**Background**

We supply orthopaedic workshops, which fit our components into forearm prostheses for their clients. We need a right hand for adults: a motor-driven prosthetic hand with four fingers and a thumb, steered by muscle signals. It is a premium product. Function and low weight come before price. We expect to sell 250 a year.

**Goals**

- Power, key and tripod grips, and pointing with one finger. The grip adapts to uneven objects.
- The fingers close fully within 1 s.
- Under power, each finger raises 0.45 kg at its pad and the thumb 1.1 kg.
- Without power, one finger holds 49 N at its pad, and the four closed fingers carry 300 N on a handle 22 mm in front of the knuckles.
- The wearer can lean on the palm with 300 N, 85 mm from the hand's coupling end.
- A finger knocked from behind gives way unharmed.
- If power fails, the grip stays closed, yet the wearer can get free.
- The wearer turns the hand at the wrist without limit. It holds its angle against 1 N m.
- The hand comes off without tools, but never by one accidental movement.

**Constraints**

- At most 220 mm from the socket's face to the straightened middle fingertip, 85 mm across the knuckles, and 600 g.
- It fits our quick-disconnect socket, which is 15 mm deep. The hand latches behind a fixed lip of 32.7 mm bore, with the catch centred 6.3 mm from the hand's end. A toothed insert stops rotation: twelve teeth, between 19.4 and 23.4 mm diameter. A four-pole coaxial plug stands on the axis.
- The socket holds the battery (7.4 V, 6 A at most), the main switch and the electrodes.
- Daily wear, with sweat and splashes.
- A workshop can replace a motor.

# The design

**What loads the hand**

The worst case for a finger is 49 N square on the pad of the open middle finger, without power. The worst for the wrist is 300 N on the palm at 85 mm: about 64 mm above the wrist bearing, it tilts the hand with 19 N m. The hook load is gentler on the drives. Each finger takes 75 N × 22 mm = 1.65 N m.

**Six motors, and where they fit**

One motor with a differential would be lighter, but it cannot point one finger while the others close. So each finger has a motor, and the thumb has two, one to flex and one to swing.

A 12 mm coreless motor with 16:1 gearhead and encoder is 32 mm long. The little finger's first segment measures 32 mm between its joints, so a motor there leaves no room for pivots or a drive. The finger motors go into the palm, and the thumb's flexion motor into its thick base.

In line behind its screw, a motor would reach at least 28 mm further toward the wrist, into the heel, where the controller lies. Lengthening the palm by as much would take the hand from about 196 mm past 220. So the drive is folded: the motor lies beside the screw, and a spur pair of 22 and 20 teeth joins them at the wrist end.

**A screw that holds without current**

A ball screw would waste less torque, but it runs back under load, and each drive would need a brake. A plain M3.5 × 0.6 screw has a lead angle of 3.5°, well under its friction angle, and locks itself. The price is an efficiency of about 32% with the gears. At the 1 A limit the gearmotor gives 45 mN m, and the thrust is 2π × 0.045 × 20/22 × 0.32 / 0.0006 = 137 N.

The screw drives a bronze piston, which pushes a crosshead and a 12 mm link to a crank pin 8.5 mm from the knuckle. The stroke is 12.0 mm for 90°. At 1,200 rpm the piston moves 13.2 mm/s, so closing takes 0.91 s.

Just short of the open stop, the crank's arm is 5.95 mm, close to its smallest. The 49 N acts there over 122 mm, of which 82 is the knuckle's lever and 40 comes through the coupled joint. That makes 49 × 122 / 5.95 = 1,000 N on the screw. The small thrust bearing bears only 600 N at rest. Two nested disc springs under the collar therefore yield by 0.15 mm at 420 N, and a shoulder of the screw lands in the bronze cap, which takes the rest.

Piston and crosshead only touch. A finger knocked from behind lifts its crosshead off, folds, and is brought back by its return spring.

**Curling with one drive**

A straight link crosses the first segment from a fixed pin behind the knuckle to the palm side of the outer segment. The middle joint then turns about as far as the knuckle. A load on the pad only pulls the link: 49 N × 38.5 mm over a 2.5 mm arm is about 757 N, or some 440 MPa at its eyes. That calls for hard 301 spring strip, laser cut with reamed eyes. The last finger joint is a fixed bend of 20°, which saves a mechanism in each finger.

**Nylon fingers, metal at the pins**

Three finger lengths at 250 hands a year do not repay injection moulds. Segments, fingertip cores and shells are printed in PA12 powder, which also forms the inner channels. Silicone is moulded over the tips for grip.

A bare 3 mm pin would cut into nylon, so knurled aluminium sleeves spread its load. At the crank they are 6.5 mm across and bear on 2 mm of full bore on each side: 1,000 / (2 × 6.5 × 2) = 38 MPa, close to what nylon stands. The crank pin bends between them with 720 to 940 MPa, depending on where in the sleeves it bears, so the pins are hardened 420 steel.

**A thumb that swings and leans**

The thumb uses the same motor, gears and screw, with a 7.5 mm crank, and leans through 57°. An upright shaft swings it through 83°, between key and tripod grip. A worm and a 20-tooth wheel turn the shaft and hold it. The lead angle is 4.8° against a friction angle near 6°, so the locking margin is thin and depends on the grease. A tolerance ring in the wheel slips at 0.6 N m. It spares the teeth, and lets the wearer push the thumb aside when power fails.

**Latching and turning at the wrist**

Twenty 3 mm balls stand 0.4 mm behind the socket's lip. A 9° turn of the knurled cuff carries them over flutes, where they sink 0.6 mm and pass. Two spring pawls lock the cuff until both buttons are pressed, so release needs three actions together.

The hand turns on two flanged bronze bushes. Tilting with 19 N m presses their flanges with about 21 MPa, where solid bronze bushes bear 40 or more at rest. Four ball plungers in a ring of 24 holes hold the angle: 4 × 15 N × 18.4 mm, times 1.4 for the hole's edge and friction, is 1.5 N m. The coaxial connector on the axis lets the hand turn endlessly without twisting a wire.

**The frame behind the palm**

Printed shells alone would creep under the finger drives. A 6 mm chassis of 7075 carries the four knuckle blocks and stands on the wrist plate. Leaning on the palm bends it just above the plate with about 180 MPa, where 7075-T6 yields at about 500. At this volume the structural parts are milled or turned from bar and plate. Inside corners therefore have cutter radii, and most parts are finished from two or three sides.

**Current and leads**

Each motor is limited to 1 A, and the thumb does not swing during a grip. Five motors and the electronics draw about 5.2 A for a moment. Each motor is cut when it stalls, so the other fingers go on closing round the object. Six-core leads run to one board in the heel. The board is to be lacquered once its sockets are soldered on, with their contacts and the grip key masked, and each plug is to be greased before it goes in. The thumb's lead has a slack loop of 62 mm between two clips.

**Build and repair**

The wrist is built first, then the swing drive, then chassis and board. The fingers come as finished modules, each on two screws. The shells close over them, and the thumb goes on last. To change a finger motor, the workshop takes off the thumb, opens the shells and unscrews that finger. With its gear lid, gears and bearing cap off, the gear case comes away with the motor.

**Check against the brief**

- Size: met, at about 196 mm long, of 220, and 77 mm across the knuckles, of 85.
- Mass: estimated at 490 to 540 g; to be weighed.
- Grips: met in layout, since each digit has its own drive.
- Closing: to be tested. It takes 0.91 s at 7.4 V and the motor's full 1,200 rpm, but the return spring and a low battery slow it. Below about 6.7 V it takes over 1 s even unloaded, so a faster gearhead has to be worked out, with the thrust it costs.
- Lifting under power: met on paper by the fingers, for short efforts; to be tested on the thumb. The middle finger gives about 6.2 N when open and needs 4.4. The thumb gives 137 × 6.44 / 77.4 = 11.4 N at the end of its travel and needs 10.8, a margin that its own weight and poorer grease can use up; it then needs a longer crank. Both loads exceed the motors' continuous torque, so the screws must take over the load.
- 49 N on a finger: to be tested. The metal parts carry it, but the edges of the nylon bores may yield a little; if so, the crank needs larger sleeves.
- 300 N hook: met on paper by the drives, with 281 N on each screw, whose bearing bears 600. A latch ball gets up to about 50 N, since the handle lies off the wrist's axis; what the socket's lip bears there has to be asked of the buyer.
- 300 N on the palm: to be tested. Bearing and chassis have margin, but two M2.5 screws at the chassis foot see about 1 kN each, or 295 MPa where class 8.8 steel yields at 640, and the latch balls share a tilt of 24 N m with the socket. If either gives way the wearer falls, so foot and latch must pass a proof load above 300 N in a real socket before release.
- Knocks from behind: met for the fingers. A finger pointing straight at a surface also folds, at a few newtons; whether it must press switches is a question for the buyer.
- Power failure: met by the screws, which keep the grip closed, and for getting free: the thumb slips aside, and the hand comes off at the wrist. The worm's hold is to be tested with warm grease; if it creeps, it needs a smaller lead angle.
- Wrist angle: met, at about 1.5 N m against 1.
- Release: met, by two buttons and a turn together, without tools.
- Socket: nominal sizes met. The lip's and teeth's tolerances must be measured on a socket before release.
- Supply: met, at 5.2 A of 6.
- Sweat and splashes: not yet met. The grip key is sealed, but the joints are open and the hand has no water rating. Water that enters there reaches the electronics, so the board is to have a coat of acrylic lacquer and the plugs a packing of silicone grease, neither of them in the model yet. The motors' encoder ends still need a seal before release, which the model lacks. It has to be worked out how it closes round the lead or, on the thumb, round the socket, with only 0.7 mm free between the encoder and the neck of the block. It may cost some room and make a motor change slower. Sweat also attacks the bare 7075 and the bearing-steel pins: all these aluminium parts need anodising, and the pins a hard stainless steel that does not gall in the stainless links.
- Daily wear: not shown. The life of screws, pistons and return springs has to be worked out, then run on a rig.
- Motor replacement: met, though a finger's motor comes out only after the thumb.
- Cost: not costed.

design.py (build123d, millimetres) builds the pieces and their assembly, and ends with product, the parts list, where each made piece names the folder of its shop programs. Its other words: bodies: what moves as one, the first standing still; joins: how the copies of a body hold; joints: a tree, each at 0 in the pose drawn; stops: copies that meet at the end of a range; loops: pins that close a linkage; couples: gears, screws, belts and cables; followers: pushed along until they touch; springs: their two ends; cables: drawn only; order: each copy with the way it comes from, and how far; show: about six seconds of the product at work; stands: false if it is held, hung or bolted down; mounted: what a wall, door or bench holds; part_of: the larger machine; limbs: a latch, tab or flap that bends as part of its piece; carries: the load of its use; yearly: how many are made in a year; spec: the ratings, loads, sizes and flows of such a product; drives: what moves each axis; tools: tool points with their payload. Part 1 of 4:

FILE: design.py
"""Five-fingered myoelectric prosthetic hand, right, with six motors and a quick-disconnect wrist."""

import functools
import math

from build123d import *


LOW = (Align.CENTER, Align.CENTER, Align.MIN)
HIGH = (Align.CENTER, Align.CENTER, Align.MAX)
RUN_FIT, PRESS_FIT, PIN_FIT, SLIP_FIT = 0.03, 0.03, 0.02, 0.04  # on the diameter
LEAD_IN, EYE_LEAD_IN = 0.3, 0.2
CUTTER_R, WIDE_CUTTER_R = 1.6, 2.1  # inside corners of milled pieces
SMALL_SCREW = (1.6, 1.8, 3)  # countersunk screws: thread, clearance hole, head
M2_SCREW, M25_SCREW = (2, 2.2, 4.5), (2.5, 2.8, 5.6)

# Wrist. The plug mates with the socket of a quick-disconnect wrist: its crown meets the socket's toothed insert, and its balls stand out behind the socket's fixed lip of 32.7.
# Two pawls lock the cuff. While both buttons are pressed, a turn of the cuff carries the balls from their seats over flutes, into which they sink to pass the lip; three springs turn it back.
SPIGOT_D, SPIGOT_H = 31, 3.8
RACE_D, RACE_TOP = 27.5, 16.2  # the seats of the latch balls
LEDGE_D, FLUTE_DEPTH = 29.6, 0.6  # under the balls the seats end in a hardened cove, which carries the pull on the hand
PLUG_MOUTH_D, PLUG_MOUTH_H, PLUG_HOLLOW_D, PLUG_HOLLOW_H, PLUG_HOLLOW_R, PLUG_BORE = 24, 8.5, 18, 13, 1, 11
CROWN_TEETH, CROWN_TIP_D, CROWN_ROOT_D, CROWN_TOOTH_R = 12, 19.4, 23.4, 0.9
CAGE_D, CAGE_PLAY = 32.5, 0.1
# Each ball's pocket is drilled from inside the cage, at a slant that passes under the far rim, and ends so far past the ball's middle; a reamed window leaves a lip that keeps the ball
POCKET_SLANT, POCKET_END, WINDOW_D, DRILL_POINT = 8, 0.45, 2.8, 118
BALL_D, BALL_COUNT, BALL_Z, BALL_PLAY = 3, 20, 6.3, 0.2
RELEASE = 180 / BALL_COUNT  # the cuff's turn, from seat to flute
POST_D, POST_R, POST_FLAT, POST_COUNT, POST_PLAY, POST_START = 2.4, 15, 0.7, 6, 0.3, 30  # the cage's posts key the cuff; in the disc, three meet springs and three are stops
LATCH_SPRING_D, LATCH_SPRING_WIRE, LATCH_SPRING_L, LATCH_SPRING_FREE, LATCH_SPRING_COILS = 2.2, 0.35, 9, 11.6, 14  # 7 N at the cuff's rim to start it, 13 N to release
DISC_D, DISC_T, DISC_BORE = 40.6, 2, 15.2  # it fits its screws three ways, and its teeth find the cuff's pockets in one
# The pawls are spring arms on the disc's rim, whose teeth stand 0.6 deep in pockets of the cuff. A button bends its arm in with 6 N
PAWL_ANGLES, PAWL_SPAN, PAWL_T, PAWL_GAP, PAWL_ROOT, PAWL_BEND = (78, 168), 65, 0.8, 1.3, 10, 5.5
TOOTH_R, TOOTH_FLANKS, LOCK_POCKET_W, LOCK_POCKET_R = 23.2, (-2.8, 2.5), 6.6, 0.8  # the first flank locks; the button stays on the tooth through the whole turn
BUTTON_D, BUTTON_FLANGE_D, BUTTON_FLANGE_T, BUTTON_STROKE, BUTTON_Z = 4, 4.8, 0.5, 1.2, 18.6
DISC_SCREW_R, DISC_SCREW_ANGLES, DISC_SCREW_DEPTH, DISC_SCREW_SUNK = 11.2, (0, 120, 240), 5.5, 0.15  # their heads lie below the face that the bush runs on
DETENT_R, DETENT_D, DETENT_COUNT, PLUNGER_ANGLES = 18.4, 1.8, 24, (37.5, 142.5, 217.5, 322.5)
PLUNGER_D, PLUNGER_L, PLUNGER_BALL, PLUNGER_STROKE = 4, 9, 2.5, 0.8  # ball plunger M4 x 9
# The hand turns in two flanged bronze bushes, between the disc and the hub nut. Leaning on the palm with 300 N tilts it with 19 N m, which presses their flanges with 20 MPa
WRIST_BUSH, WRIST_FLANGE_D, WRIST_FLANGE_T, BEARING_W, WRIST_PLAY = (18, 20, 3), 26, 1, 6.2, 0.1  # bore, outside, length; the width over both flanges
HUB_D, HUB_PITCH, HUB_TOP, HUB_NUT_D, HUB_PIN_R, HUB_PIN = 15, 1, 27, 23.8, 9.8, (2, 1.3)  # the nut has two blind holes for a pin spanner
PLATE_D, PLATE_BOTTOM, PLATE_TOP, PLATE_SKIRT_D, PLATE_SKIRT_TOP = 46, 18.4, 31.5, 43.8, 24  # its skirt leaves room for the buttons
PLATE_HOLE_D, PLATE_HOLE_R, PLATE_HOLE_ANGLES = 5, 18, (238, 257, 298)  # they lighten it
NUT_THREAD, NUT_PITCH, NUT_BORE, NUT_CEILING, NUT_PIN_R, NUT_PIN_D, NUT_RELIEF = 28, 1, 24.2, 27.5, 10, 2.5, 1.6
CUFF_D, CUFF_BOTTOM, CUFF_TOP = 50, 15, 23.5
KNURL_COUNT, KNURL_ROWS, KNURL_W, KNURL_DEPTH = 96, 7, 1.3, 0.25  # diamond knurl
CUFF_BORE, CUFF_SEAM, CUFF_FLANGE = 45.2, 0.4, 1.1  # it turns clear of plate and shells
COAX_D, COAX_HEAD_D, COAX_BOTTOM, COAX_TOP, COAX_OUTLET = 10, 6.8, 3, 35.8, 34.2  # it drops through the nut from above, and its lead stays outside
COAX_FLANGE_D, COAX_FLANGE_T, COAX_EAR_R, COAX_SCREW_R = 12, 1.5, 2.7, 7
COAX_TURN, COAX_HOLES = 195, 8  # the way of its outlet; however the nut stands, two of its holes set that within 23 degrees
WRIST_SCREW_Z, WRIST_SCREW_ANGLES, WRIST_SCREW_SEAT, WRIST_SCREW_DEPTH = 27.3, (8, -13, 172, 193), 24.7, 6

# Fingers: knuckle axis x, y, z; fan about y; first segment; outer segment.
PITCH, ROW_X = 18.4, -6.8
FINGERS = {
    "index": (ROW_X + 1.5 * PITCH, 6, 122, 3, 41.5, 43.5),
    "middle": (ROW_X + 0.5 * PITCH, 6, 122, 0, 46, 45.5),
    "ring": (ROW_X - 0.5 * PITCH, 6, 116.5, -3.5, 41.5, 43.5),
    "little": (ROW_X - 1.5 * PITCH, 4, 109.5, -9.5, 32, 38.5),
}
FLEX, FLEX_RANGE = 13, 90
TIP_BEND = 20
KNUCKLE_R, KNUCKLE_W, SLIT_W, SLIT_FLOOR = 8.5, 8, 1.2, 1
CHEEK_R, SIDE_PLAY = 8, 0.15  # the first segment's cheeks, beside the knuckle block
PIVOT_D, MIDDLE_PIN_D, PIN_D, LONG_PIN, MIDDLE_PIN_L = 3, 2.5, 2, 13, 11
PIN_CHAMFER, PIN_KNURL = 0.2, 2  # one end of each long pin is knurled
# Knurled sleeves spread each pin's load on the nylon cheeks: the pin's diameter, outside, length
PIVOT_SLEEVE, CRANK_SLEEVE, MIDDLE_SLEEVE = (PIVOT_D, 5.5, 2.3), (PIVOT_D, 6.5, 2.3), (MIDDLE_PIN_D, 4.5, 3.3)
PUNCH_HOLE = 1.5  # the link's fixed pin is pushed out through it
ANCHOR_R, ANCHOR_ANGLE = 5, 65  # the coupling link's fixed pin
LEVER_R, LEVER_ANGLE = 4.5, 50  # its pin in the fork
LINK_T, LINK_W, EYE_R, EYE_BLEND = 1, 1.8, 1.9, 3  # the link is straight, so that a push on the pad only pulls it
# A return spring pulls on the fork's heel, whose lever is longest at the open end. There it holds a long finger with 52 N mm, the little one with 28: seven to nine times their weight.
# Closed, its hooks are bent with 1020 MPa and its coils sheared with 690. Its seat below the middle pin, and its wire
LONG_SPRING, SHORT_SPRING = (32.5, 0.9), (23, 0.75)
SPRING_D, SPRING_HOOK, SPRING_STEMS, SPRING_PLAY = 5, 2.1, (8.7, 2.2), 0.3  # the hooks' bore; the long stem reaches round the middle pin and keeps the coils off the closed fork's lug
SPRING_Y, SPRING_PIN_L, SEAT_OVERRUN, HEEL_R, HEEL_ANGLE, HEEL_LUG_R = 6.3, KNUCKLE_W, 0.7, 3.4, -38, 2
FORK_W, FORK_HEEL_R, FORK_LUG_R, FORK_SHOULDER = 4, 3.2, 2.6, 11.6
FORK_SLIT_FLOOR = ((-6, 11.6), (8, 1.8))
TANG_FRONT, TANG_TOP = -1, 24
WINDOW_L = 10.5  # the slot on the palm side, below the middle joint
RIM_GAP, RIM_PLAY, RIM_TILT, SKIN_T = 5, 0.2, 44, 1.5  # the outer segment's end face, from its pivot

# Drive, in the frame of its knuckle: x the pivot, -y the palm side, the wrist toward -z. All
CRANK_R, CRANK_OPEN, CRANK_CLEAR, LOBE_R = 8.5, -47, 2.4, 5.4
DRAG_L, DRAG_W, DRAG_T, DRAG_SLOT, CRANK_EYE_R = 12, 2.4, 1.5, 1.6, 2.2
SADDLE_D, SADDLE_RIM = 3.1, 1  # the open finger's crank pin lies in a saddle of the block, whose rim is so far below the pin's axis
RELIEF_Y = 3.4  # the block's face in front of crank pin and drag link leans back to this line
SCREW_Y, SCREW_D, SCREW_PITCH, SCREW_TIP = 5.5, 3.5, 0.6, -20.4
COLLAR_D, COLLAR_TOP, COLLAR_H, END_PLAY = 7.9, -36.7, 1, 0.15
WASHER_D, WASHER_BORE, WASHER_T = 8.1, 6.2, 0.6  # on the collar, for the thrust of opening
BUFFER_T, BUFFER_GIVE = 1, 0.5  # an O-ring in the thread's relief; the piston lands on it just past open, and so cannot lock on the collar
SCREW_NECK, CAP_NECK, CAP_PIN = (2.7, 1.5), (8, 1.1), (1.2, 1.5)  # thread reliefs and the holes for a pin spanner: diameter, length
PISTON_BORE, PISTON_HEAD, PISTON_SLOT, PISTON_THREAD, PISTON_PLAY = 6, 2.2, 2.3, 1.3, 0.05  # from its pin
# A finger's piston only pushes its crosshead, so a finger that is knocked from behind folds away, and its spring brings it back.
CROSSHEAD_TAIL, CROSSHEAD_HOLLOW, CROSSHEAD_BORE, CROSSHEAD_NOSE = 3.8, 1.8, 3.7, 0.8  # from its pin; the screw's tip stands in its hollow
CROSSHEAD_PIN_L, PIN_WAY = 5, 2.4  # the pin goes in through a hole in the block, which also takes the grease gun
PISTON_FLAT, GUIDE_Z = 2.45, -23  # a pin across the block lies on the flat, and keeps the piston from turning
RAIL_W, OVERRUN = 2.1, 0.15  # the pin of the thumb's piston runs in two rails
THRUST_D, THRUST_H = 8, 3.5  # thrust bearing F3-8M, 600 N static
# The screw stands on the bearing through two nested disc springs. At 420 N, three times the motor's thrust, its shoulder lands in the cap, and the balls get no more.
DISC_SPRING_D, DISC_SPRING_BORE, DISC_SPRING_T, DISC_SPRING_CONE, DISC_SPRINGS = 8, 4.2, 0.4, 0.2, 2  # DIN 2093 A 8
SPRING_GUIDE, LANDING_D, LANDING_DEPTH, LANDING_GAP = (4, 0.7), 3.2, 1, 0.15  # the gap is gauged on each screw, and set by choosing its cap
CAP_THREAD, CAP_PITCH, CAP_CORE, CAP_FLANGE_D, CAP_FLANGE_H, CAP_PIN_R, CAP_RUNOUT = 9, 0.75, 8.2, 11, 0.8, 3, 1.2
CAP_SEAT_D = CAP_FLANGE_D + RUN_FIT  # the cap's flange centres the gear case, and so sets the gears' backlash
SPINE_FRONT, SPINE_BACK, NECK_FRONT, NECK_BOTTOM = 1.5, 12.5, -4, -12.5
FOOT_W, FOOT_FRONT, FOOT_TOP, FOOT_Z = 12, 0.1, -35, -45.2
MOUNT_Z = (-17, -30)  # two M2.5 threads in the block's back
COVER_SCREW, COVER_SCREW_DEPTH = (10.8, -39), 4.3  # M2 thread in the side of the thumb's block
MODULE, MOTOR_TEETH, SCREW_TEETH, GEAR_W, BACKLASH = 0.5, 22, 20, 2.6, 0.06
SHAFT_D, SHAFT_FLAT, SHAFT_L = 3, 1.1, 4.8  # the motors' D shaft; the flat, from the axis
TAIL_D, TAIL_FLAT = 2, 0.75  # the screws' D shaft
CASE_R, CASE_POCKET_R, CASE_FLOOR, CASE_H, CASE_LIP, LID_T, LID_SCREW_X = 6.9, 6.15, 2, 5, 0.8, 0.6, 5.3
GEARHEAD_D, GEARHEAD_L, CAN_D, CAN_L, ENCODER_L, PILOT_D, MOTOR_SCREW_X, LEAD_X = 10, 11.5, 12, 17, 3.5, 4, 3.8, 7
SMALL_BUSH, LARGE_BUSH = (3, 4.5, 3), (5, 7, 5)  # wrapped bushes: bore, outside, length
GEAR_CENTRES = MODULE * (MOTOR_TEETH + SCREW_TEETH) / 2
MOTOR_Y = SCREW_Y - GEAR_CENTRES
GEAR_TOP = FOOT_Z - CASE_FLOOR - 0.2
THRUST_Z = COLLAR_TOP - COLLAR_H - DISC_SPRINGS * DISC_SPRING_T - DISC_SPRING_CONE - THRUST_H
LEAD_Z = GEARHEAD_L + CAN_L + 0.1  # the motor's lead leaves its tab here

SWING_AT, SWING, SWING_RANGE = (17.3, -18.4), 42, (-7, 76)
THUMB_OUT, THUMB_Z, THUMB_LEAN, THUMB_RANGE = 5, 67.5, 36, (9, 66)
THUMB_CRANK, THUMB_CRANK_R, THUMB_DRAG_L = -4, 7.5, 13.5  # the crank pin's angle in the drive's frame, its radius and its link
CARRIER_W, CARRIER_BOTTOM, CARRIER_FLOOR, CARRIER_BOSS_R = LONG_PIN, 52, 58.5, 4
CROSS_PIN_D, CROSS_PIN_WALL, CROSS_PIN_Z = 1.5, 0.3, 55.2  # spring pin through carrier and swing shaft
THUMB_SOCKET_AT = (6.55, -2, 30)  # on the thumb motor's encoder, in the motor's frame
THUMB_WALL, THUMB_TIP_Z = 1.4, 60
# Along the thumb: z, x0, x1, y0 (inner side), y1 (outer side), fullness.
THUMB_ROWS = [(-5.5, -12.3, 12.3, -13, 14.3, 2.2), (8, -12, 12, -13, 15.6, 2.2), (24, -10.6, 10.6, -13, 16.8, 2.2), (38, -9.2, 9.2, -13.4, 17, 2.6),
              (52, -8.6, 8.6, -13.9, 15.2, 2.9), (61, -7.8, 7.8, -14.6, 8, 2.4), (70, -7.4, 7.4, -17.5, 1, 2.2), (79, -6.8, 6.8, -20.5, -6, 2.1)]
THUMB_DOME = 7.5

# Swing drive, in its own frame: the swing axis is z, the worm lies along x. All
SWING_TURN = -16
WHEEL_TEETH, WHEEL_W, WHEEL_HUB_D, WORM_PD, WORM_Z, WORM_LEAD = 20, 3.6, 7.8, 6, 43, 1.57
WORM_ANGLE = math.degrees(math.asin(MODULE / WORM_PD))
WORM_Y = round((MODULE * WHEEL_TEETH / math.cos(math.radians(WORM_ANGLE)) + WORM_PD) / 2 + 0.03, 2)
SWING_COLLAR_D, WORM_JOURNAL, WORM_WASHER_D, WORM_WASHER_BORE = 6.6, 2, 7, 3.2  # the worm floats on its shaft, and thrusts on a washer or on the end plate
SLIP_RING_D, SLIP_RING_L = 6, 4  # a tolerance ring in the wheel is the overload clutch: it slips at 0.6 N m, twice the motor's peak
STOP_PIN_D, STOP_PIN_L, STOP_PIN_DEPTH = 2.5, 8, 3.6  # the carrier's flat back meets it at both ends of the swing, where the controller takes its count anew
E_CLIP_GROOVE, E_CLIP_SLOT, E_CLIP_D, E_CLIP_T = 2.3, 0.7, 6, 0.6  # DIN 6799
HOUSING_UNDER, HOUSING_SLOT, HOUSING_TOP, WORM_ROOM = 37.5, (40.7, 45.3), 50.3, 3.9
HOUSING_BACK, HOUSING_WALL, HOUSING_SIDE, SLOT_END, HOUSING_BOSS_R, LOW_BOSS_R = -7.9, 2, 16, 14.3, 4.7, 3.4
FLANGE_T, FLANGE_R, FLANGE_SCREWS, FLANGE_SCREW_DEPTH = 3, 4, ((-15, -5), (-7, 24.5)), 6.5
END_PLATE_T, END_SCREW_Z, END_SCREW_Y, END_SCREW_DEPTH = 2, 48.2, (6.5, 11.5), 4.5

CHASSIS_FRONT, CHASSIS_BACK, WAIST_W = 15, 21, 18.4
TONGUE_W, TONGUE_BOTTOM, TONGUE_TOP, RIB_W, WING_T = 28.4, 23.6, 32.2, 15, 3  # the tongue lies on a flat of the wrist plate
TENON_W, TENON_BOTTOM, TENON_PLAY = 13, 18.6, 0.1  # and its tenon stands in a mortise, 12 mm below the flat's edge
TONGUE_SCREW_X, TONGUE_SCREW_Z, TONGUE_SCREW_DEPTH = 10.5, 28.5, 3.7
PRONG_W, PRONG_TOP, PRONG_T, PRONG_ROOT, CRADLE_BOTTOM = 10.4, -13.5, 2.5, -19, -33.5
CHANNEL_W, CHANNEL_BOTTOM, CHASSIS_STEP_X, CHASSIS_WAIST_Z = 12.4, -51.4, -24, 43
BOARD_Y, BOARD_T, BOARD_TOP = 12.5, 1, 63  # its back face lies on three standoffs of the chassis
BOARD_OUTLINE = [(-14, 32.5), (14, 32.5), (22, 46), (22, BOARD_TOP), (-16, BOARD_TOP), (-18.5, 56), (-18.5, 46)]
BOARD_SCREWS, STANDOFF_R = [(-6.7, 35.7), (6.7, 35.7), (1.3, 59.8)], 2.5
SOCKETS = {"index": (17, 53.5), "middle": (9.6, 59.8), "ring": (-7, 59.8), "little": (-13.3, 53.5), "thumb": (6.9, 53.5), "swing": (-3.2, 53.5)}
SOCKET, SOCKET_PLUG = (8, 2.9, 4.3), (7, 2, 6.3)  # JST SH, six ways, top entry: long, wide, high over the board
POWER_AT, POWER_SOCKET, POWER_PLUG = (0, 46), (12.8, 6.1, 2), (10, 6.5, 1.4)  # Molex Pico-Lock 1.5, six ways, side entry
KEY_AT, KEY_W, KEY_BODY, KEY_D, KEY_H = (1.3, 52), 6, 3.5, 3.5, 12  # the grip key, a tactile switch on the board's back
KEY_WINDOW = 8
LEAD_D, WRIST_LEAD_D = 1.5, 2
# The thumb's lead is 62 mm long from clip to clip, and bends to no less than three diameters in any pose. Its way: what carries it, place and heading
THUMB_LEAD_LOOP = [("carrier", (10.5, -23.5, 63), (-0.3, 0.7, -0.6)), ("palm", (5.5, -12.7, 54.8), (-0.6, 0.5, -0.5)), ("palm", (-4, -11, 51), (-1, -0.3, 0)), ("palm", (-9.2, -17, 56.7), (0.2, -0.6, 0.8)),
                   ("palm", (-4.3, -18.7, 62.8), (0.8, 0.2, 0.5))]
WRIST_LEAD_LOOP = [((-12.5, -3.8), 185), ((-18.5, 2.2), 90), ((-12.5, 8.3), 0), ((-7, 8.7), 5)]  # it lies flat under the swing motor: place and heading

# Palm: z, x0, x1, y0 (palm), y1 (back), x of the fullest line of the palm, y of the widest line, fullness of palm and back, arch, tilt.
PALM_WALL = 1.6
PALM_ROWS = [
    (CUFF_TOP, -25, 25, -25, 25, 0, 0, 2, 2, 0, 0),
    (29, -25, 25.5, -25.5, 25, 1.5, 0, 2, 2, 0, 0),
    (36, -24.7, 27.4, -28.3, 25, 9, -1, 2.05, 2.15, 0, 0),
    (43, -25.8, 29.2, -31, 24.8, 13, -2, 2.2, 2.3, 0, 0),
    (51, -31, 30, -30.5, 24.6, 13, 3, 2.05, 2.7, 0, 0),
    (60, -36.8, 30.2, -26, 24.5, 8, 5, 2.15, 3.5, 0, 0),
    (72, -39.2, 30.8, -20, 24.6, -2, 7, 2.6, 4.3, 0, 0.02),
    (85, -40.3, 31.5, -14, 24.7, -8, 7, 3.2, 4.7, 0.0004, 0.06),
    (98, -42, 33, -10, 24.7, -6, 8, 3.8, 4.8, 0.0007, 0.11),
    (108, -43, 33.5, -7.5, 24.5, -5, 8, 4.2, 4.8, 0.0007, 0.14),
    (114, -43.5, 33.5, -5, 22.6, -5, 8, 4.2, 4.5, 0.001, 0.15),
    (118.5, -43.5, 33.3, -1.5, 19.5, -5, 9, 4.2, 4.2, 0.0015, 0.16),
    (122, -43, 32.5, 2.5, 16, -5, 9.5, 4.2, 4.2, 0.0015, 0.17),
    (124, -42, 31, 7, 12.5, -5, 10, 4.2, 4.2, 0.0015, 0.17),
]
ROOM_ROWS = 11  # above these rows the shells are solid between the knuckles
# The thumb's recess: z, x0, x1, y0, y1, fullness.
RECESS_ROWS = [(49, 18.5, 27, -32, -23, 2), (50, 14, 30.5, -33.5, -16, 2), (52, 8.2, 32.5, -32, -9.3, 2.2), (56, 5.8, 35, -34.5, -7.8, 2.3), (61, 3.9, 36, -38, -6.2, 2.4), (66, 3.7, 36, -38, -5.8, 2.6),
               (72, 4.3, 36, -38, -7, 2.8), (82, 6, 37, -38, -8, 2.8), (92, 8.5, 37, -38, -9.3, 2.6), (103, 10, 37, -38, -10.8, 2.4)]
RECESS_WALL, RECESS_FLOOR = 1, 51.6  # the floor covers the swing drive
RECESS_WINDOW = (3, 21, 60)  # x0, x1, top: the swing shaft passes here, and the thumb's lead runs freely
# Two keyhole clips grip the thumb's lead, one in the thumb beside its axis, one behind the recess; between them it makes a slack loop in the palm
CLIP_W, CLIP_L, CLIP_BORE, CLIP_MOUTH, CLIP_NOSE, CLIP_FOOT = 3.4, 2.5, 1.3, 1, 1.2, 2
THUMB_CLIP_AT, PALM_CLIP_AT, PALM_CLIP_WAY = (9.5, -1, 0), (2.2, -12.5, 65), 68
LIP_Y, LIP_Z, LIP_R, FINGER_GAP_W, FINGER_GAP_R, LOBE_PLAY = -9.2, -7.2, 2.5, 14, 10.9, 0.4
SEAM_TOP = (8.5, 120)  # the seam runs from the wrist's axis to this y and z
TIE_SCREWS, TIE_BOSS_R, TIE_FRONT, TIE_SEAT = [(-23.4, 101.5), (11.3, 110)], 2.7, 3.2, 23.5  # through the back shell into the palm shell
BACK_SCREWS, BACK_SCREW_SEAT = [(-11, 57), (11.5, 57)], 23.8  # through the back shell into the chassis


def polar(r, angle):
    return r * math.cos(math.radians(angle)), r * math.sin(math.radians(angle))


def heading(a, b):
    return math.degrees(math.atan2(b[1] - a[1], b[0] - a[0]))


def piston_z(crank, finger=True):
    """The height of the drag link's lower pin when the crank pin stands at that angle."""
    radius, link = (CRANK_R, DRAG_L) if finger else (THUMB_CRANK_R, THUMB_DRAG_L)
    y, z = polar(radius, crank)
    return z - math.sqrt(link**2 - (y - SCREW_Y) ** 2)


def link_length(length):
    y, z = polar(LEVER_R, 180 - LEVER_ANGLE)
    return math.dist(polar(ANCHOR_R, ANCHOR_ANGLE), (y, z + length))


def four_bar(length, flex):
    """The middle joint's angle and the coupling link's heading at that angle of the knuckle."""
    anchor, middle = polar(ANCHOR_R, ANCHOR_ANGLE), polar(length, 90 + flex)
    span = math.dist(anchor, middle)
    lever = heading(middle, anchor) % 360 - math.degrees(math.acos((span**2 + LEVER_R**2 - link_length(length) ** 2) / (2 * span * LEVER_R)))
    y, z = polar(LEVER_R, lever)
    return (lever - (180 - LEVER_ANGLE) - flex + 90) % 360 - 90, heading(anchor, (middle[0] + y, middle[1] + z)) % 360


def spring_sizes(length):
    return SHORT_SPRING if length == FINGERS["little"][4] else LONG_SPRING


def spring_ends(length):
    """The return spring's two pins, in the fork's heel and in the first segment, in that segment's frame."""
    y, z = polar(HEEL_R, HEEL_ANGLE + TIP_BEND + four_bar(length, FLEX)[0])
    return (y, z + length), (SPRING_Y, length - spring_sizes(length)[0])


def belt(*circles):
    """The face inside a band drawn anticlockwise round circles (x, y, r); a negative r is a hollow."""
    lines = []
    for (x0, y0, r0), (x1, y1, r1) in zip(circles, circles[1:] + circles[:1]):
        nx, ny = polar(1, heading((x0, y0), (x1, y1)) - math.degrees(math.acos((r0 - r1) / math.dist((x0, y0), (x1, y1)))))
        lines.append((Vector(x0 + r0 * nx, y0 + r0 * ny), Vector(x1 + r1 * nx, y1 + r1 * ny)))
    edges = []
    for (a, b), (c, _) in zip(lines, lines[1:] + lines[:1]):
        edges.append(Edge.make_line(a, b))
        if (c - b).length > 1e-6:
            edges.append(Edge.make_tangent_arc(b, b - a, c))
    return Face(Wire(edges))


def rounded(*corners):
    """The face inside a polygon of corners (x, y, radius), drawn anticlockwise."""
    circles = []
    for before, (x, y, r), after in zip(corners[-1:] + corners[:-1], corners, corners[1:] + corners[:1]):
        way = heading(before, (x, y))
        turn = (heading((x, y), after) - way + 180) % 360 - 180
        dx, dy = polar(math.copysign(r, turn) / math.cos(math.radians(turn / 2)), way + 90 + turn / 2)
        circles.append((x + dx, y + dy, math.copysign(r, turn)))
    return belt(*circles)


def outline(z, x0, x1, y0, y1, nose, mid, front, back, arch, tilt):
    """Points round one section of a sculpted body. Fullness 2 is an ellipse, 4 a rounded box."""
    points, centre = [], (x0 + x1) / 2
    for k in range(36):
        c, s = polar(1, 95 + 10 * k)
        n, apex = (back, centre) if s > 0 else (front, nose)
        size = (abs(c) ** n + abs(s) ** n) ** (1 / n)
        x = centre + (x1 - centre) * c / size + (apex - centre) * (1 - (c / size) ** 2) * (s / size) ** 2
        points.append(Vector(x, mid + (y1 - mid if s > 0 else mid - y0) * s / size - arch * (x - centre) ** 2, z + tilt * x))
    return points


def eased(rows, count):
    """So many rows at even steps, on curves that pass through the given ones and never overshoot them."""
    steps = [math.hypot(b[0] - a[0], max(abs(v - u) for u, v in zip(a[1:5], b[1:5]))) for a, b in zip(rows, rows[1:])]
    rates = [[(v - u) / h for u, v in zip(a, b)] for a, b, h in zip(rows, rows[1:], steps)]
    slopes = [rates[0], *([2 * p * q / (p + q) if p * q > 0 else 0 for p, q in zip(a, b)] for a, b in zip(rates, rates[1:])), rates[-1]]
    out = []
    for i in range(count):
        s, k = i * sum(steps) / (count - 1), 0
        while k < len(steps) - 1 and s > steps[k]:
            s, k = s - steps[k], k + 1
        t, h = s / steps[k], steps[k]
        out.append([(1 + 2 * t) * (1 - t) ** 2 * a + t * (1 - t) ** 2 * h * p + t * t * (3 - 2 * t) * b + t * t * (t - 1) * h * q for a, b, p, q in zip(rows[k], rows[k + 1], slopes[k], slopes[k + 1])])
    return out


def grid(rows, wall=0, count=24):
    """The points of a sculpted body, section by section; with a wall, those of the room inside it."""
    rows = [r if len(r) > 6 else (*r[:5], (r[1] + r[2]) / 2, (r[3] + r[4]) / 2, r[5], r[5], 0, 0) for r in rows]
    rings = [outline(*row) for row in eased(rows, count)]
    if not wall:
        return rings
    inner = []
    for i, ring in enumerate(rings):
        up = (ring[9] - ring[27]).cross(ring[18] - ring[0]).normalized()
        inner.append([])
        for k, point in enumerate(ring):
            normal = (ring[(k + 1) % 36] - ring[k - 1]).cross(rings[min(i + 1, count - 1)][k] - rings[max(i - 1, 0)][k]).normalized()
            flat = normal - up * normal.dot(up)
            inner[-1].append(point - flat.normalized() * wall / max(flat.length, 0.6))
    return inner


def sculpt(rings):
    """A smooth solid through sections of points."""
    return Solid.make_loft([Wire([Edge.make_spline(ring, periodic=True, parameters=list(range(len(ring) + 1)))]) for ring in rings])


def domed(rows, depth, narrow=1.0):
    """The rows with a round end that reaches depth past the last; narrow under 1 keeps it broad across x."""
    (z, x0, x1, y0, y1, n), before = rows[-1], rows[-2]
    drift = (y0 + y1 - before[3] - before[4]) / 2 / (z - before[0])
    end = []
    for angle in (15, 30, 45, 58, 70, 78, 85):
        size, rise = polar(1, angle)
        y = (y0 + y1) / 2 + drift * depth * rise * (1 - rise / 2)
        end.append((z + depth * rise, x0 * size**narrow, x1 * size**narrow, y - (y1 - y0) / 2 * size, y + (y1 - y0) / 2 * size, n))
    return [*rows, *end]


def shrunk(rows, wall):
    return [(z, x0 + wall, x1 - wall, y0 + wall, y1 - wall, n) for z, x0, x1, y0, y1, n in rows]


def first_rows(length):
    """A first segment: z from the knuckle, x0, x1, y0, y1, fullness."""
    return [(-11, -6.6, 6.6, -7.8, 10.4, 5), (0, -6.6, 6.6, -7.8, 10.4, 5), (0.35 * length, -6.4, 6.4, -5.9, 10.1, 4), (0.7 * length, -6.1, 6.1, -5.3, 8.7, 3.9), (length, -5.9, 5.9, -4.8, 7, 3.7)]


def tip_rows(length):
    """An outer segment: z from the middle joint, x0, x1, y0, y1, fullness."""
    return [(-3, -6.4, 6.4, -5.6, 6.6, 2.5), (7, -6.4, 6.4, -5, 7.6, 2.5), (0.42 * length, -6.1, 6.1, -4.2, 7.9, 2.4), (0.66 * length, -5.8, 5.8, -4.9, 6.3, 2.3), (length - 6, -5.5, 5.5, -5.2, 5.1, 2.1)]


def gear_face(teeth, helix=0.0):
    """Involute teeth of 20 degrees, the first on +x."""
    module = MODULE / math.cos(math.radians(helix))
    pitch = module * teeth / 2
    base, root, tip = pitch * math.cos(math.radians(20)), pitch - 1.25 * MODULE, pitch + MODULE

    def half(r):
        roll = math.acos(min(base / r, 1))
        return math.degrees((math.pi * module - BACKLASH) / 4 / pitch + math.tan(math.radians(20)) - math.radians(20) - math.tan(roll) + roll)

    radii, edges = (root, (root + pitch) / 2, pitch, (pitch + tip) / 2, tip), []
    for k in range(teeth):
        a, step = 360 * k / teeth, 360 / teeth
        rise, fall = [polar(r, a - half(r)) for r in radii], [polar(r, a + half(r)) for r in radii[::-1]]
        edges += [Edge.make_spline([Vector(p) for p in rise]), Edge.make_three_point_arc(rise[-1], polar(tip, a), fall[0]),
                  Edge.make_spline([Vector(p) for p in fall]), Edge.make_three_point_arc(fall[-1], polar(root, a + step / 2), polar(root, a + step - half(root)))]
    return Face(Wire(edges))


def d_face(diameter, flat):
    """A round with one flat, on +x."""
    half = math.sqrt(diameter**2 / 4 - flat**2)
    return Face(Wire([Edge.make_three_point_arc((flat, half), (-diameter / 2, 0), (flat, -half)), Edge.make_line((flat, -half), (flat, half))]))


def spun(points):
    """The face of a turned piece's half section, from (diameter, z) points, ready to revolve about z."""
    return Face(Wire.make_polygon([(d / 2, 0, z) for d, z in points]))


def facing(origin, normal, x_dir=None):
    return Location(Plane(origin, x_dir=x_dir, z_dir=normal))


def slab(x0, x1, y0, y1, z0, z1):
    return Solid.make_box(x1 - x0, y1 - y0, z1 - z0, Plane((x0, y0, z0)))


def countersink(screw, depth):
    """Cuts the hole of a countersunk screw at each current location, which lies on the face and looks out of it."""
    CounterSinkHole(screw[1] / 2, screw[2] / 2, depth, 90)


def tapped(diameter, depth):
    """Cuts a hole at each current location, which lies on the face and looks out of it."""
    Cylinder(diameter / 2, depth, align=HIGH, mode=Mode.SUBTRACT)


def lead_in(diameter, depth=LEAD_IN):
    """Chamfers the mouth of a bore at each current location, which lies on the face and looks out of it."""
    Cone(diameter / 2, diameter / 2 + depth, depth, align=HIGH, mode=Mode.SUBTRACT)


def both_sides(width, y=0, z=0):
    return [facing((x * width / 2, y, z), (x, 0, 0)) for x in (1, -1)]


def knuckle(finger):
    x, y, z, fan = FINGERS[finger][:4]
    return Pos(x, y, z) * Rot(0, fan, 0)


ANCHOR, LEVER, HEEL = polar(ANCHOR_R, ANCHOR_ANGLE), polar(LEVER_R, 180 - LEVER_ANGLE - TIP_BEND), polar(HEEL_R, HEEL_ANGLE)
CRANK = polar(CRANK_R, CRANK_OPEN)
RIM = Plane((0, *polar(RIM_GAP, 90 - RIM_TILT)), (1, 0, 0), (0, *polar(1, 90 - RIM_TILT)))
SWING_FRAME = Pos(*SWING_AT) * Rot(0, 0, SWING_TURN)
CARRIER_FRAME = Pos(*SWING_AT) * Rot(0, 0, SWING + 180)  # its +y points out along the thumb
THUMB_FRAME = CARRIER_FRAME * Pos(0, THUMB_OUT, THUMB_Z) * Rot(-THUMB_LEAN, 0, 0)
THUMB_DRIVE = THUMB_FRAME * Rot(0, 180, 0)


# Fingers


def segment_holes(length):
    """A first segment's seats for its sleeves: place, diameter, and the length of their pin."""
    return [(at, sizes[1] - PRESS_FIT, width) for at, sizes, width in (((0, 0), PIVOT_SLEEVE, LONG_PIN), (CRANK, CRANK_SLEEVE, LONG_PIN), ((0, length), MIDDLE_SLEEVE, MIDDLE_PIN_L))]


@functools.cache
def first_segment(length):
    cheek, channel, tunnel = KNUCKLE_W / 2 + SIDE_PLAY, FORK_W / 2 + SIDE_PLAY, SPRING_D / 2 + SPRING_PLAY
    seat, heel, coil_top = spring_ends(length)[1], HEEL_R + HEEL_LUG_R + SPRING_PLAY, length - FORK_HEEL_R
    back = [(8, 0), (SPRING_Y + tunnel, seat[1]), (HEEL_R + tunnel + 0.2, coil_top)]
    with BuildPart() as segment:
        add(sculpt(grid(domed(first_rows(length), RIM_GAP - RIM_PLAY, 0.4), count=30)))
        split(bisect_by=Plane(Pos(0, 0, length) * Rot(TIP_BEND, 0, 0) * RIM.location).offset(-RIM_PLAY), keep=Keep.BOTTOM)
        with BuildSketch(Plane.YZ):  # cheeks: round the pivot, with a lobe for the crank pin
            Rectangle(30, 12, align=(Align.CENTER, Align.MAX))
            add(belt((0, 0, CHEEK_R), (*CRANK, LOBE_R), (10.4, 1, 1)), mode=Mode.SUBTRACT)
        extrude(amount=10, both=True, mode=Mode.SUBTRACT)
        with Locations(Plane.YZ * Pos(*CRANK)):
            Cylinder(LOBE_R, LONG_PIN)
        with BuildSketch(Plane.YZ):  # room for the knuckle block and the drag link; the back reaches round them, and ties the lobes together
            Circle(KNUCKLE_R + 0.3)
            Polygon((-10, -12), (12, -12), (12, CRANK[1]), CRANK, (0, 5.8), (-10, 5.8), align=None)
            with Locations(CRANK):
                Circle(CRANK_CLEAR)
        extrude(amount=cheek, both=True, mode=Mode.SUBTRACT)
        with BuildSketch(Plane.YZ):  # way of the link, open at the fork and behind its heel
            Polygon((-3.7, 0), *back, (heel, length), (heel, length + 1), (12, length + 1), (12, length + 6), (-8, length + 6), (-8, length - WINDOW_L), (-4.3, length - WINDOW_L),
                    (-3.7, length - WINDOW_L - 6), align=None)
        extrude(amount=channel, both=True, mode=Mode.SUBTRACT)
        with BuildSketch(Plane.YZ):  # wider for the return spring
            Polygon((-0.5, 0), *back, (-0.5, coil_top), align=None)
        extrude(amount=tunnel, both=True, mode=Mode.SUBTRACT)
        for at, d, width in segment_holes(length):
            with Locations(Plane.YZ * Pos(*at)):
                Cylinder(d / 2, 20, mode=Mode.SUBTRACT)
            with Locations(*both_sides(width, *at)):
                lead_in(d)
                Cylinder(d / 2 + LEAD_IN, 1, align=LOW, mode=Mode.SUBTRACT)
        with Locations(both_sides(SPRING_PIN_L + 2 * SEAT_OVERRUN, *seat)[0]):  # blind seat of the spring's pin
            tapped(PIN_D - PRESS_FIT, LONG_PIN)
        with Locations(Plane.YZ * Pos(*polar(ANCHOR_R, ANCHOR_ANGLE - FLEX))):  # the link's fixed pin goes in through here
            Cylinder(PIN_WAY / 2, 10, align=HIGH, mode=Mode.SUBTRACT)
            Cylinder(PUNCH_HOLE / 2, 10, align=LOW, mode=Mode.SUBTRACT)
    return segment.part


def make_first_segment():
    return first_segment(FINGERS["index"][4])


def make_long_first_segment():
    return first_segment(FINGERS["middle"][4])


def make_short_first_segment():
    return first_segment(FINGERS["little"][4])


def pin_sleeve(pin, outside, length):  # knurled outside
    with BuildPart() as part:
        add(sleeve(pin - PIN_FIT, outside, length))
        with Locations((0, 0, length)):
            lead_in(pin - PIN_FIT)
    return part.part


def make_pivot_sleeve():
    return pin_sleeve(*PIVOT_SLEEVE)


def make_crank_sleeve():
    return pin_sleeve(*CRANK_SLEEVE)


def make_middle_sleeve():
    return pin_sleeve(*MIDDLE_SLEEVE)


def fork_face(more=0.0):
    front, r = LEVER[0] - FORK_LUG_R, CUTTER_R
    return belt((0, 0, FORK_HEEL_R + more), (*HEEL, HEEL_LUG_R + more), (FORK_HEEL_R + r, 2, more - r), (FORK_HEEL_R - 1, TANG_TOP - 1, 1 + more), (TANG_FRONT + 1, TANG_TOP - 1, 1 + more),
                (TANG_FRONT - r, FORK_SHOULDER + 3.5, more - r), (front + 1, FORK_SHOULDER - 0.5, 1 + more), (*LEVER, FORK_LUG_R + more))


def make_fork():
    with BuildPart() as fork:
        with BuildSketch(Plane.YZ):
            add(fork_face())
            Circle((MIDDLE_PIN_D + RUN_FIT) / 2, mode=Mode.SUBTRACT)
            with Locations(LEVER, HEEL):
                Circle((PIN_D - PIN_FIT) / 2, mode=Mode.SUBTRACT)
        extrude(amount=FORK_W / 2, both=True)
        with BuildSketch(Plane.YZ):  # the slit, for the link and the spring's hook
            Polygon((-6, -5), (5, -5), *FORK_SLIT_FLOOR[::-1], align=None)
        extrude(amount=SLIT_W / 2, both=True, mode=Mode.SUBTRACT)
        for at, d in (((0, 0), MIDDLE_PIN_D + RUN_FIT), (LEVER, PIN_D - PIN_FIT), (HEEL, PIN_D - PIN_FIT)):
            with Locations(both_sides(FORK_W, *at)[0]):
                lead_in(d)
    return fork.part


def fork_socket(play=0.1):
    return Solid.extrude(Plane.YZ.offset(-FORK_W / 2 - play) * fork_face(play), (FORK_W + 2 * play, 0, 0))


def fork_notch():
    return slab(-FORK_W / 2 - SIDE_PLAY, FORK_W / 2 + SIDE_PLAY, -9, TANG_FRONT, 0, FORK_SHOULDER + 0.4)


@functools.cache
def tip_body(length, wall=0):
    return sculpt(grid(domed(shrunk(tip_rows(length), wall), 6 - wall), count=30))


@functools.cache
def tip_bone(length):
    with BuildPart() as bone:
        add(tip_body(length, SKIN_T))
        split(bisect_by=RIM)
        add(fork_socket(), mode=Mode.SUBTRACT)
        add(fork_notch(), mode=Mode.SUBTRACT)
    return bone.part


@functools.cache
def tip_skin(length):
    with BuildPart() as skin:
        add(tip_body(length))
        split(bisect_by=RIM)
        add(tip_body(length, SKIN_T), mode=Mode.SUBTRACT)
        add(fork_socket(), mode=Mode.SUBTRACT)
        add(fork_notch(), mode=Mode.SUBTRACT)
    return skin.part


def make_bone():
    return tip_bone(FINGERS["index"][5])


def make_long_bone():
    return tip_bone(FINGERS["middle"][5])


def make_short_bone():
    return tip_bone(FINGERS["little"][5])


def make_fingertip():
    return tip_skin(FINGERS["index"][5])


def make_long_fingertip():
    return tip_skin(FINGERS["middle"][5])


def make_short_fingertip():
    return tip_skin(FINGERS["little"][5])


def link_face(span, width, far_r):
    """A straight link along x, with an eye at each end."""
    side, near, far = width / 2 + EYE_BLEND, 2 * EYE_R, span - 2 * far_r
    return belt((0, 0, EYE_R), (near, -side, -EYE_BLEND), (far, -side, -EYE_BLEND), (span, 0, far_r), (far, side, -EYE_BLEND), (near, side, -EYE_BLEND))


def coupling_link(length):
    span = link_length(length)
    with BuildPart() as link:
        with BuildSketch():
            add(link_face(span, LINK_W, EYE_R))
            with Locations((0, 0), (span, 0)):
                Circle((PIN_D + RUN_FIT) / 2, mode=Mode.SUBTRACT)
        extrude(amount=LINK_T)
        with Locations(facing((0, 0, 0), (0, 0, -1)), (span, 0, LINK_T)):
            lead_in(PIN_D + RUN_FIT, EYE_LEAD_IN)
    return link.part


def make_coupling_link():
    return coupling_link(FINGERS["index"][4])


def make_long_coupling_link():
    return coupling_link(FINGERS["middle"][4])


def make_short_coupling_link():
    return coupling_link(FINGERS["little"][4])


def return_spring(length):  # as fitted, along z from the heel's pin
    span, wire = math.dist(*spring_ends(length)), spring_sizes(length)[1]
    hook, slack = (SPRING_HOOK + wire) / 2, (SPRING_HOOK - PIN_D) / 2
    with BuildPart() as spring:
        add(Pos(0, 0, SPRING_STEMS[0]) * sleeve(SPRING_D - 2 * wire, SPRING_D, span - sum(SPRING_STEMS)))
        for plane, stem in zip((Plane.YZ, Plane((0, 0, span), (0, 1, 0), (-1, 0, 0))), SPRING_STEMS):
            lean = math.degrees(math.atan((SPRING_D / 2 - 0.75 * wire - hook) / (stem + wire)))
            with BuildLine(plane) as path:
                bend = CenterArc((0, slack), hook, 180 - lean, 200)
                Line(bend @ 0, bend @ 0 - (bend % 0) * (stem + wire))
            with BuildSketch(path.wire() ^ 0):
                Circle(wire / 2)
            sweep()
    return spring.part


def make_return_spring():
    return return_spring(FINGERS["index"][4])


def make_short_return_spring():
    return return_spring(FINGERS["little"][4])


# Drives


def block_face():
    face = polar(CRANK_R, CRANK_OPEN + FLEX_RANGE)[0] - CRANK_CLEAR
    with BuildSketch() as side:
        Circle(KNUCKLE_R)
        Polygon((FOOT_FRONT, FOOT_Z), (SPINE_BACK, FOOT_Z), (SPINE_BACK, SPINE_TOP - 1.5), (SPINE_BACK - 1.5, SPINE_TOP), (NECK_FRONT, SPINE_TOP), (NECK_FRONT, NECK_BOTTOM),
                (SPINE_FRONT, NECK_BOTTOM), (SPINE_FRONT, FOOT_TOP + 1.2), (FOOT_FRONT, FOOT_TOP), align=None)
        Polygon((RELIEF_Y, SPINE_TOP), (15, SPINE_TOP), (15, KNUCKLE_R), (face, KNUCKLE_R), align=None, mode=Mode.SUBTRACT)  # sweep of the crank pin and the drag link
        hollows = ((RELIEF_Y, SPINE_TOP), (NECK_FRONT, -math.sqrt(KNUCKLE_R**2 - NECK_FRONT**2)), (SPINE_FRONT, NECK_BOTTOM), (SPINE_FRONT, FOOT_TOP + 1.2))
        fillet([side.vertices().sort_by_distance(at)[0] for at in hollows], WIDE_CUTTER_R)
    return side.face()


SPINE_TOP, CORE_TOP, BUFFER_TOP = CRANK[1] - SADDLE_RIM, COLLAR_TOP + WASHER_T + END_PLAY, COLLAR_TOP + BUFFER_T
BORE_TOP = piston_z(CRANK_OPEN + FLEX_RANGE) + PISTON_HEAD + PISTON_PLAY  # the bore's end stops the closing finger
GUIDE, PIN_WAY_AT = (SCREW_Y + PISTON_FLAT + PISTON_PLAY + PIN_D / 2, GUIDE_Z), (SCREW_Y, piston_z(CRANK_OPEN + FLEX))


def stroke(finger):
    """The two heights between which the drag link's lower pin runs, in a finger or in the thumb."""
    cranks = (CRANK_OPEN, CRANK_OPEN + FLEX_RANGE) if finger else (THUMB_CRANK + THUMB_LEAN - lean for lean in THUMB_RANGE[::-1])
    return [piston_z(crank, finger) for crank in cranks]


def rail_ends():
    """The rails stop the closing thumb, and run on past its open stop, which is the buffer."""
    low, high = stroke(False)
    return low - OVERRUN - BUFFER_GIVE, high + OVERRUN


def rail_face():
    return belt(*[(SCREW_Y, z, RAIL_W / 2) for z in rail_ends()])


def piston_tail(finger):
    return round(stroke(finger)[0] - OVERRUN - BUFFER_TOP, 2)


def drive_block(finger):
    side = block_face()
    with BuildPart() as block:
        with BuildSketch(Plane.YZ):
            add(side)
        extrude(amount=FOOT_W / 2, both=True)
        with Locations(*[(x * (KNUCKLE_W / 2 + 5), 0, FOOT_TOP) for x in (1, -1)]):
            Box(10, 40, 50, align=LOW, mode=Mode.SUBTRACT)
        with BuildSketch(Plane.YZ):
            Circle(SMALL_BUSH[1] / 2)
            if finger:
                for at, d in ((ANCHOR, PIN_D - PIN_FIT), (GUIDE, PIN_D - PIN_FIT), (CRANK, SADDLE_D), (PIN_WAY_AT, PIN_WAY)):
                    with Locations(at):
                        Circle(d / 2)
            else:
                add(rail_face())
        extrude(amount=FOOT_W, both=True, mode=Mode.SUBTRACT)
        with Locations((0, SCREW_Y, FOOT_Z)):
            for d, top in ((PISTON_BORE, BORE_TOP), (CAP_CORE, CORE_TOP), (CAP_THREAD, THRUST_Z + CAP_RUNOUT)):
                Cylinder(d / 2, top - FOOT_Z, align=LOW, mode=Mode.SUBTRACT)
        with Locations(facing((0, SCREW_Y, CORE_TOP), (0, 0, -1))):
            lead_in(PISTON_BORE)
        with Locations(*both_sides(KNUCKLE_W)):
            lead_in(SMALL_BUSH[1])
        if finger:
            with Locations(*[both_sides(KNUCKLE_W, *at)[1] for at in (ANCHOR, GUIDE)]):
                lead_in(PIN_D - PIN_FIT, EYE_LEAD_IN)
            with Locations((0, 0, SLIT_FLOOR)):
                Box(SLIT_W, 30, 10, align=LOW, mode=Mode.SUBTRACT)
            with Locations(*[facing((0, SPINE_BACK, z), (0, 1, 0)) for z in MOUNT_Z]):
                tapped(M25_SCREW[0], SPINE_BACK - SCREW_Y)
        else:
            with Locations(facing((FOOT_W / 2, *COVER_SCREW), (1, 0, 0))):
                tapped(M2_SCREW[0], COVER_SCREW_DEPTH)
    return block.part


def make_knuckle_block():
    return drive_block(True)


def make_thumb_block():
    return drive_block(False)


PISTON_D = PISTON_BORE - PISTON_PLAY


def piston_fork():
    """Cuts the slot for the drag link and the seat of its pin."""
    with Locations((0, 0, -PISTON_SLOT)):
        Box(DRAG_SLOT, 10, 10, align=LOW, mode=Mode.SUBTRACT)
    Cylinder((PIN_D - PIN_FIT) / 2, 10, rotation=(0, 90, 0), mode=Mode.SUBTRACT)
    with Locations(both_sides(PISTON_D)[0]):
        lead_in(PIN_D - PIN_FIT)


def make_piston():  # about the crosshead's pin
    tail, top = -piston_tail(True), -CROSSHEAD_TAIL
    with BuildPart() as piston:
        revolve(spun([(SCREW_D, tail), (PISTON_D - 0.4, tail), (PISTON_D, tail + 0.2), (PISTON_D, top), (SCREW_D, top)]), Axis.Z)
        add(slab(-3, 3, PISTON_FLAT, 3, tail, top), mode=Mode.SUBTRACT)
    return piston.part

def make_crosshead():  # about its pin
    tail, hollow = -CROSSHEAD_TAIL, CROSSHEAD_BORE
    with BuildPart() as crosshead:
        revolve(spun([(hollow, tail), (PISTON_D - 0.4, tail), (PISTON_D, tail + 0.2), (PISTON_D, PISTON_HEAD - CROSSHEAD_NOSE), (PISTON_D - 0.2, PISTON_HEAD), (0, PISTON_HEAD),
                      (0, -CROSSHEAD_HOLLOW), (hollow, -CROSSHEAD_HOLLOW)]), Axis.Z)
        piston_fork()
    return crosshead.part


def make_thumb_piston():  # about its pin, which keeps it from turning
    tail, core = -piston_tail(False), SCREW_D - SCREW_PITCH
    with BuildPart() as piston:
        revolve(spun([(SCREW_D, tail), (PISTON_D - 0.4, tail), (PISTON_D, tail + 0.2), (PISTON_D, PISTON_HEAD), (core, PISTON_HEAD), (core, -PISTON_THREAD), (SCREW_D, -PISTON_THREAD)]), Axis.Z)
        piston_fork()
    return piston.part


def drag_link(length):
    with BuildPart() as link:
        extrude(link_face(length, DRAG_W, CRANK_EYE_R), DRAG_T, dir=(0, 0, 1))
        for x, d in ((0, PIN_D), (length, PIVOT_D)):
            with Locations((x, 0, DRAG_T)):
                tapped(d + RUN_FIT, DRAG_T)
                lead_in(d + RUN_FIT, EYE_LEAD_IN)
    return link.part


def make_drag_link():
    return drag_link(DRAG_L)


def make_thumb_link():
    return drag_link(THUMB_DRAG_L)


def make_thrust_washer():
    return sleeve(WASHER_BORE, WASHER_D, WASHER_T)


def make_buffer():
    with BuildPart() as ring:
        with Locations((0, 0, BUFFER_T / 2)):
            Torus((SCREW_NECK[0] + BUFFER_T) / 2, BUFFER_T / 2)
    return ring.part


def make_disc_spring():
    with BuildPart() as spring:
        revolve(spun([(DISC_SPRING_D, 0), (DISC_SPRING_D, DISC_SPRING_T), (DISC_SPRING_BORE, DISC_SPRING_T + DISC_SPRING_CONE), (DISC_SPRING_BORE, DISC_SPRING_CONE)]), Axis.Z)
    return spring.part


SCREW_END, LANDING_Z = GEAR_TOP - GEAR_W, THRUST_Z - LANDING_DEPTH


def journal_profile():
    """The screw from its lower end to its collar: tail, landing shoulder, seat of the thrust bearing, guide of the disc springs."""
    tail, seat, (guide, guide_l), shoulder, under = TAIL_D - 0.01, SHAFT_D - 0.01, SPRING_GUIDE, LANDING_Z + LANDING_GAP, COLLAR_TOP - COLLAR_H
    return [(tail - 0.4, SCREW_END), (tail, SCREW_END + 0.2), (tail, shoulder), (seat, shoulder), (seat, under - guide_l), (guide, under - guide_l), (guide, under), (COLLAR_D, under)]


def make_lead_screw():  # in the drive's heights
    neck, relief = SCREW_NECK
    with BuildPart() as screw:
        revolve(spun([(0, SCREW_END), *journal_profile(), (COLLAR_D, COLLAR_TOP), (neck, COLLAR_TOP), (neck, COLLAR_TOP + relief), (SCREW_D, COLLAR_TOP + relief),
                      (SCREW_D, SCREW_TIP - 0.35), (SCREW_D - 0.7, SCREW_TIP), (0, SCREW_TIP)]), Axis.Z)
        add(slab(TAIL_FLAT, 2, -2, 2, SCREW_END, GEAR_TOP), mode=Mode.SUBTRACT)
    return screw.part


def make_bearing_cap():  # in the drive's heights
    bottom = FOOT_Z - CASE_FLOOR
    seat, (neck, relief) = bottom + CAP_FLANGE_H, CAP_NECK
    with BuildPart() as cap:
        revolve(spun([(TAIL_D + RUN_FIT, bottom), (CAP_FLANGE_D, bottom), (CAP_FLANGE_D, seat), (neck, seat), (neck, seat + relief), (CAP_THREAD, seat + relief), (CAP_THREAD, THRUST_Z - 0.5),
                      (CAP_THREAD - 1, THRUST_Z), (LANDING_D, THRUST_Z), (LANDING_D, LANDING_Z), (TAIL_D + RUN_FIT, LANDING_Z)]), Axis.Z)
        with Locations((-CAP_PIN_R, 0, bottom), (CAP_PIN_R, 0, bottom)):  # for a pin spanner
            Cylinder(CAP_PIN[0] / 2, CAP_PIN[1], align=LOW, mode=Mode.SUBTRACT)
    return cap.part


def spur_gear(teeth, shaft, flat):
    with BuildPart() as gear:
        with BuildSketch():
            add(gear_face(teeth))
            add(d_face(shaft + SLIP_FIT, flat + SLIP_FIT / 2), mode=Mode.SUBTRACT)
        extrude(amount=GEAR_W)
    return gear.part


def make_motor_gear():
    return spur_gear(MOTOR_TEETH, SHAFT_D, SHAFT_FLAT)


def make_screw_gear():
    return spur_gear(SCREW_TEETH, TAIL_D, TAIL_FLAT)


CASE_Y = (SCREW_Y + MOTOR_Y) / 2


def case_face(more=0.0):
    return belt((0, MOTOR_Y, CASE_R + more), (0, SCREW_Y, CASE_R + more))


def make_gear_case():  # in the drive's frame
    floor, bottom = FOOT_Z - CASE_FLOOR, FOOT_Z - CASE_H
    with BuildPart() as case:
        with BuildSketch(Plane.XY.offset(bottom)):
            add(case_face())
            with Locations((-LID_SCREW_X, CASE_Y), (LID_SCREW_X, CASE_Y)):
                Circle(SMALL_SCREW[0] / 2, mode=Mode.SUBTRACT)
        extrude(amount=CASE_H + CASE_LIP)
        with Locations((0, 0, FOOT_Z)):  # two lips key it to the block
            Box(FOOT_W + 0.1, 40, 2, align=LOW, mode=Mode.SUBTRACT)
        with Locations((0, SCREW_Y, bottom), (0, MOTOR_Y, bottom)):
            Cylinder(CASE_POCKET_R, floor - bottom, align=LOW, mode=Mode.SUBTRACT)
        with Locations((0, SCREW_Y, floor)):
            Cylinder(CAP_SEAT_D / 2, CAP_FLANGE_H, align=LOW, mode=Mode.SUBTRACT)
            Cylinder((CAP_THREAD + 0.1) / 2, CASE_H, align=LOW, mode=Mode.SUBTRACT)
        with Locations((0, MOTOR_Y, FOOT_Z)):
            tapped(PILOT_D, CASE_FLOOR)
            lead_in(PILOT_D)
        with Locations(*[facing((x, MOTOR_Y, floor), (0, 0, -1)) for x in (-MOTOR_SCREW_X, MOTOR_SCREW_X)]):
            countersink(SMALL_SCREW, CASE_FLOOR + 0.1)
    return case.part


def make_gear_lid():
    with BuildPart() as lid:
        with BuildSketch():
            SlotCenterToCenter(GEAR_CENTRES, 2 * CASE_R, rotation=90)
            with Locations((-LID_SCREW_X, 0), (LID_SCREW_X, 0)):
                Circle(SMALL_SCREW[1] / 2, mode=Mode.SUBTRACT)
        extrude(amount=LID_T)
    return lid.part


THUMB_SOCKET = Pos(THUMB_SOCKET_AT) * Rot(0, 0, 90)


def gearmotor(socket=False):  # its face on z = 0, the shaft toward -z
    can, top = GEARHEAD_L + CAN_L, GEARHEAD_L + CAN_L + ENCODER_L
    with BuildPart() as motor:
        revolve(spun([(0, 3), (SHAFT_D + RUN_FIT, 3), (SHAFT_D + RUN_FIT, -1.5), (PILOT_D - RUN_FIT, -1.5), (PILOT_D - RUN_FIT, 0), (GEARHEAD_D, 0), (GEARHEAD_D, GEARHEAD_L), (CAN_D - 0.6, GEARHEAD_L),
                      (CAN_D, GEARHEAD_L + 0.3), (CAN_D, can - 0.3), (CAN_D - 0.6, can), (GEARHEAD_D, can), (GEARHEAD_D, top), (0, top)]), Axis.Z)
        if socket:  # the encoder's tab, with a socket or with the lead
            x, y, z = THUMB_SOCKET_AT
            add(slab(3, x + SOCKET[1] / 2, y - SOCKET[0] / 2, y + SOCKET[0] / 2, LEAD_Z, z))
            add(THUMB_SOCKET * make_motor_socket())
        else:
            add(slab(4, LEAD_X + 0.9, -1.5, 1.5, LEAD_Z, LEAD_Z + 1.8))
        with Locations(*[facing((x, 0, 0), (0, 0, -1)) for x in (-MOTOR_SCREW_X, MOTOR_SCREW_X)]):
            tapped(SMALL_SCREW[0], 3)
    return motor.part


def make_gearmotor():
    return gearmotor()


def make_thumb_gearmotor():
    return gearmotor(socket=True)


def make_swing_gearmotor():
    return gearmotor()


def make_motor_shaft():
    with BuildPart() as shaft:
        revolve(spun([(0, 3), (SHAFT_D, 3), (SHAFT_D, 0.2 - SHAFT_L), (SHAFT_D - 0.4, -SHAFT_L), (0, -SHAFT_L)]), Axis.Z)
        add(slab(SHAFT_FLAT, 2, -2, 2, -SHAFT_L, -CASE_FLOOR - 0.2), mode=Mode.SUBTRACT)
    return shaft.part


def make_thrust_ring():  # the housing washer of the thrust bearing
    with BuildPart() as ring:
        revolve(spun([(SHAFT_D + 0.2, 0), (THRUST_D, 0), (THRUST_D, 1), (SHAFT_D + 0.2, 1)]), Axis.Z)
    return ring.part


def make_thrust_race():  # its balls, cage and shaft washer
    with BuildPart() as race:
        revolve(spun([(SHAFT_D, THRUST_H), (THRUST_D - 0.2, THRUST_H), (THRUST_D - 0.2, THRUST_H - 1), (7, THRUST_H - 1), (7, 1), (4, 1), (4, THRUST_H - 1), (SHAFT_D, THRUST_H - 1)]), Axis.Z)
    return race.part


# Thumb


CROSS_PIN_FRAME = facing((0, CARRIER_BOSS_R, CROSS_PIN_Z), (0, 1, 0))
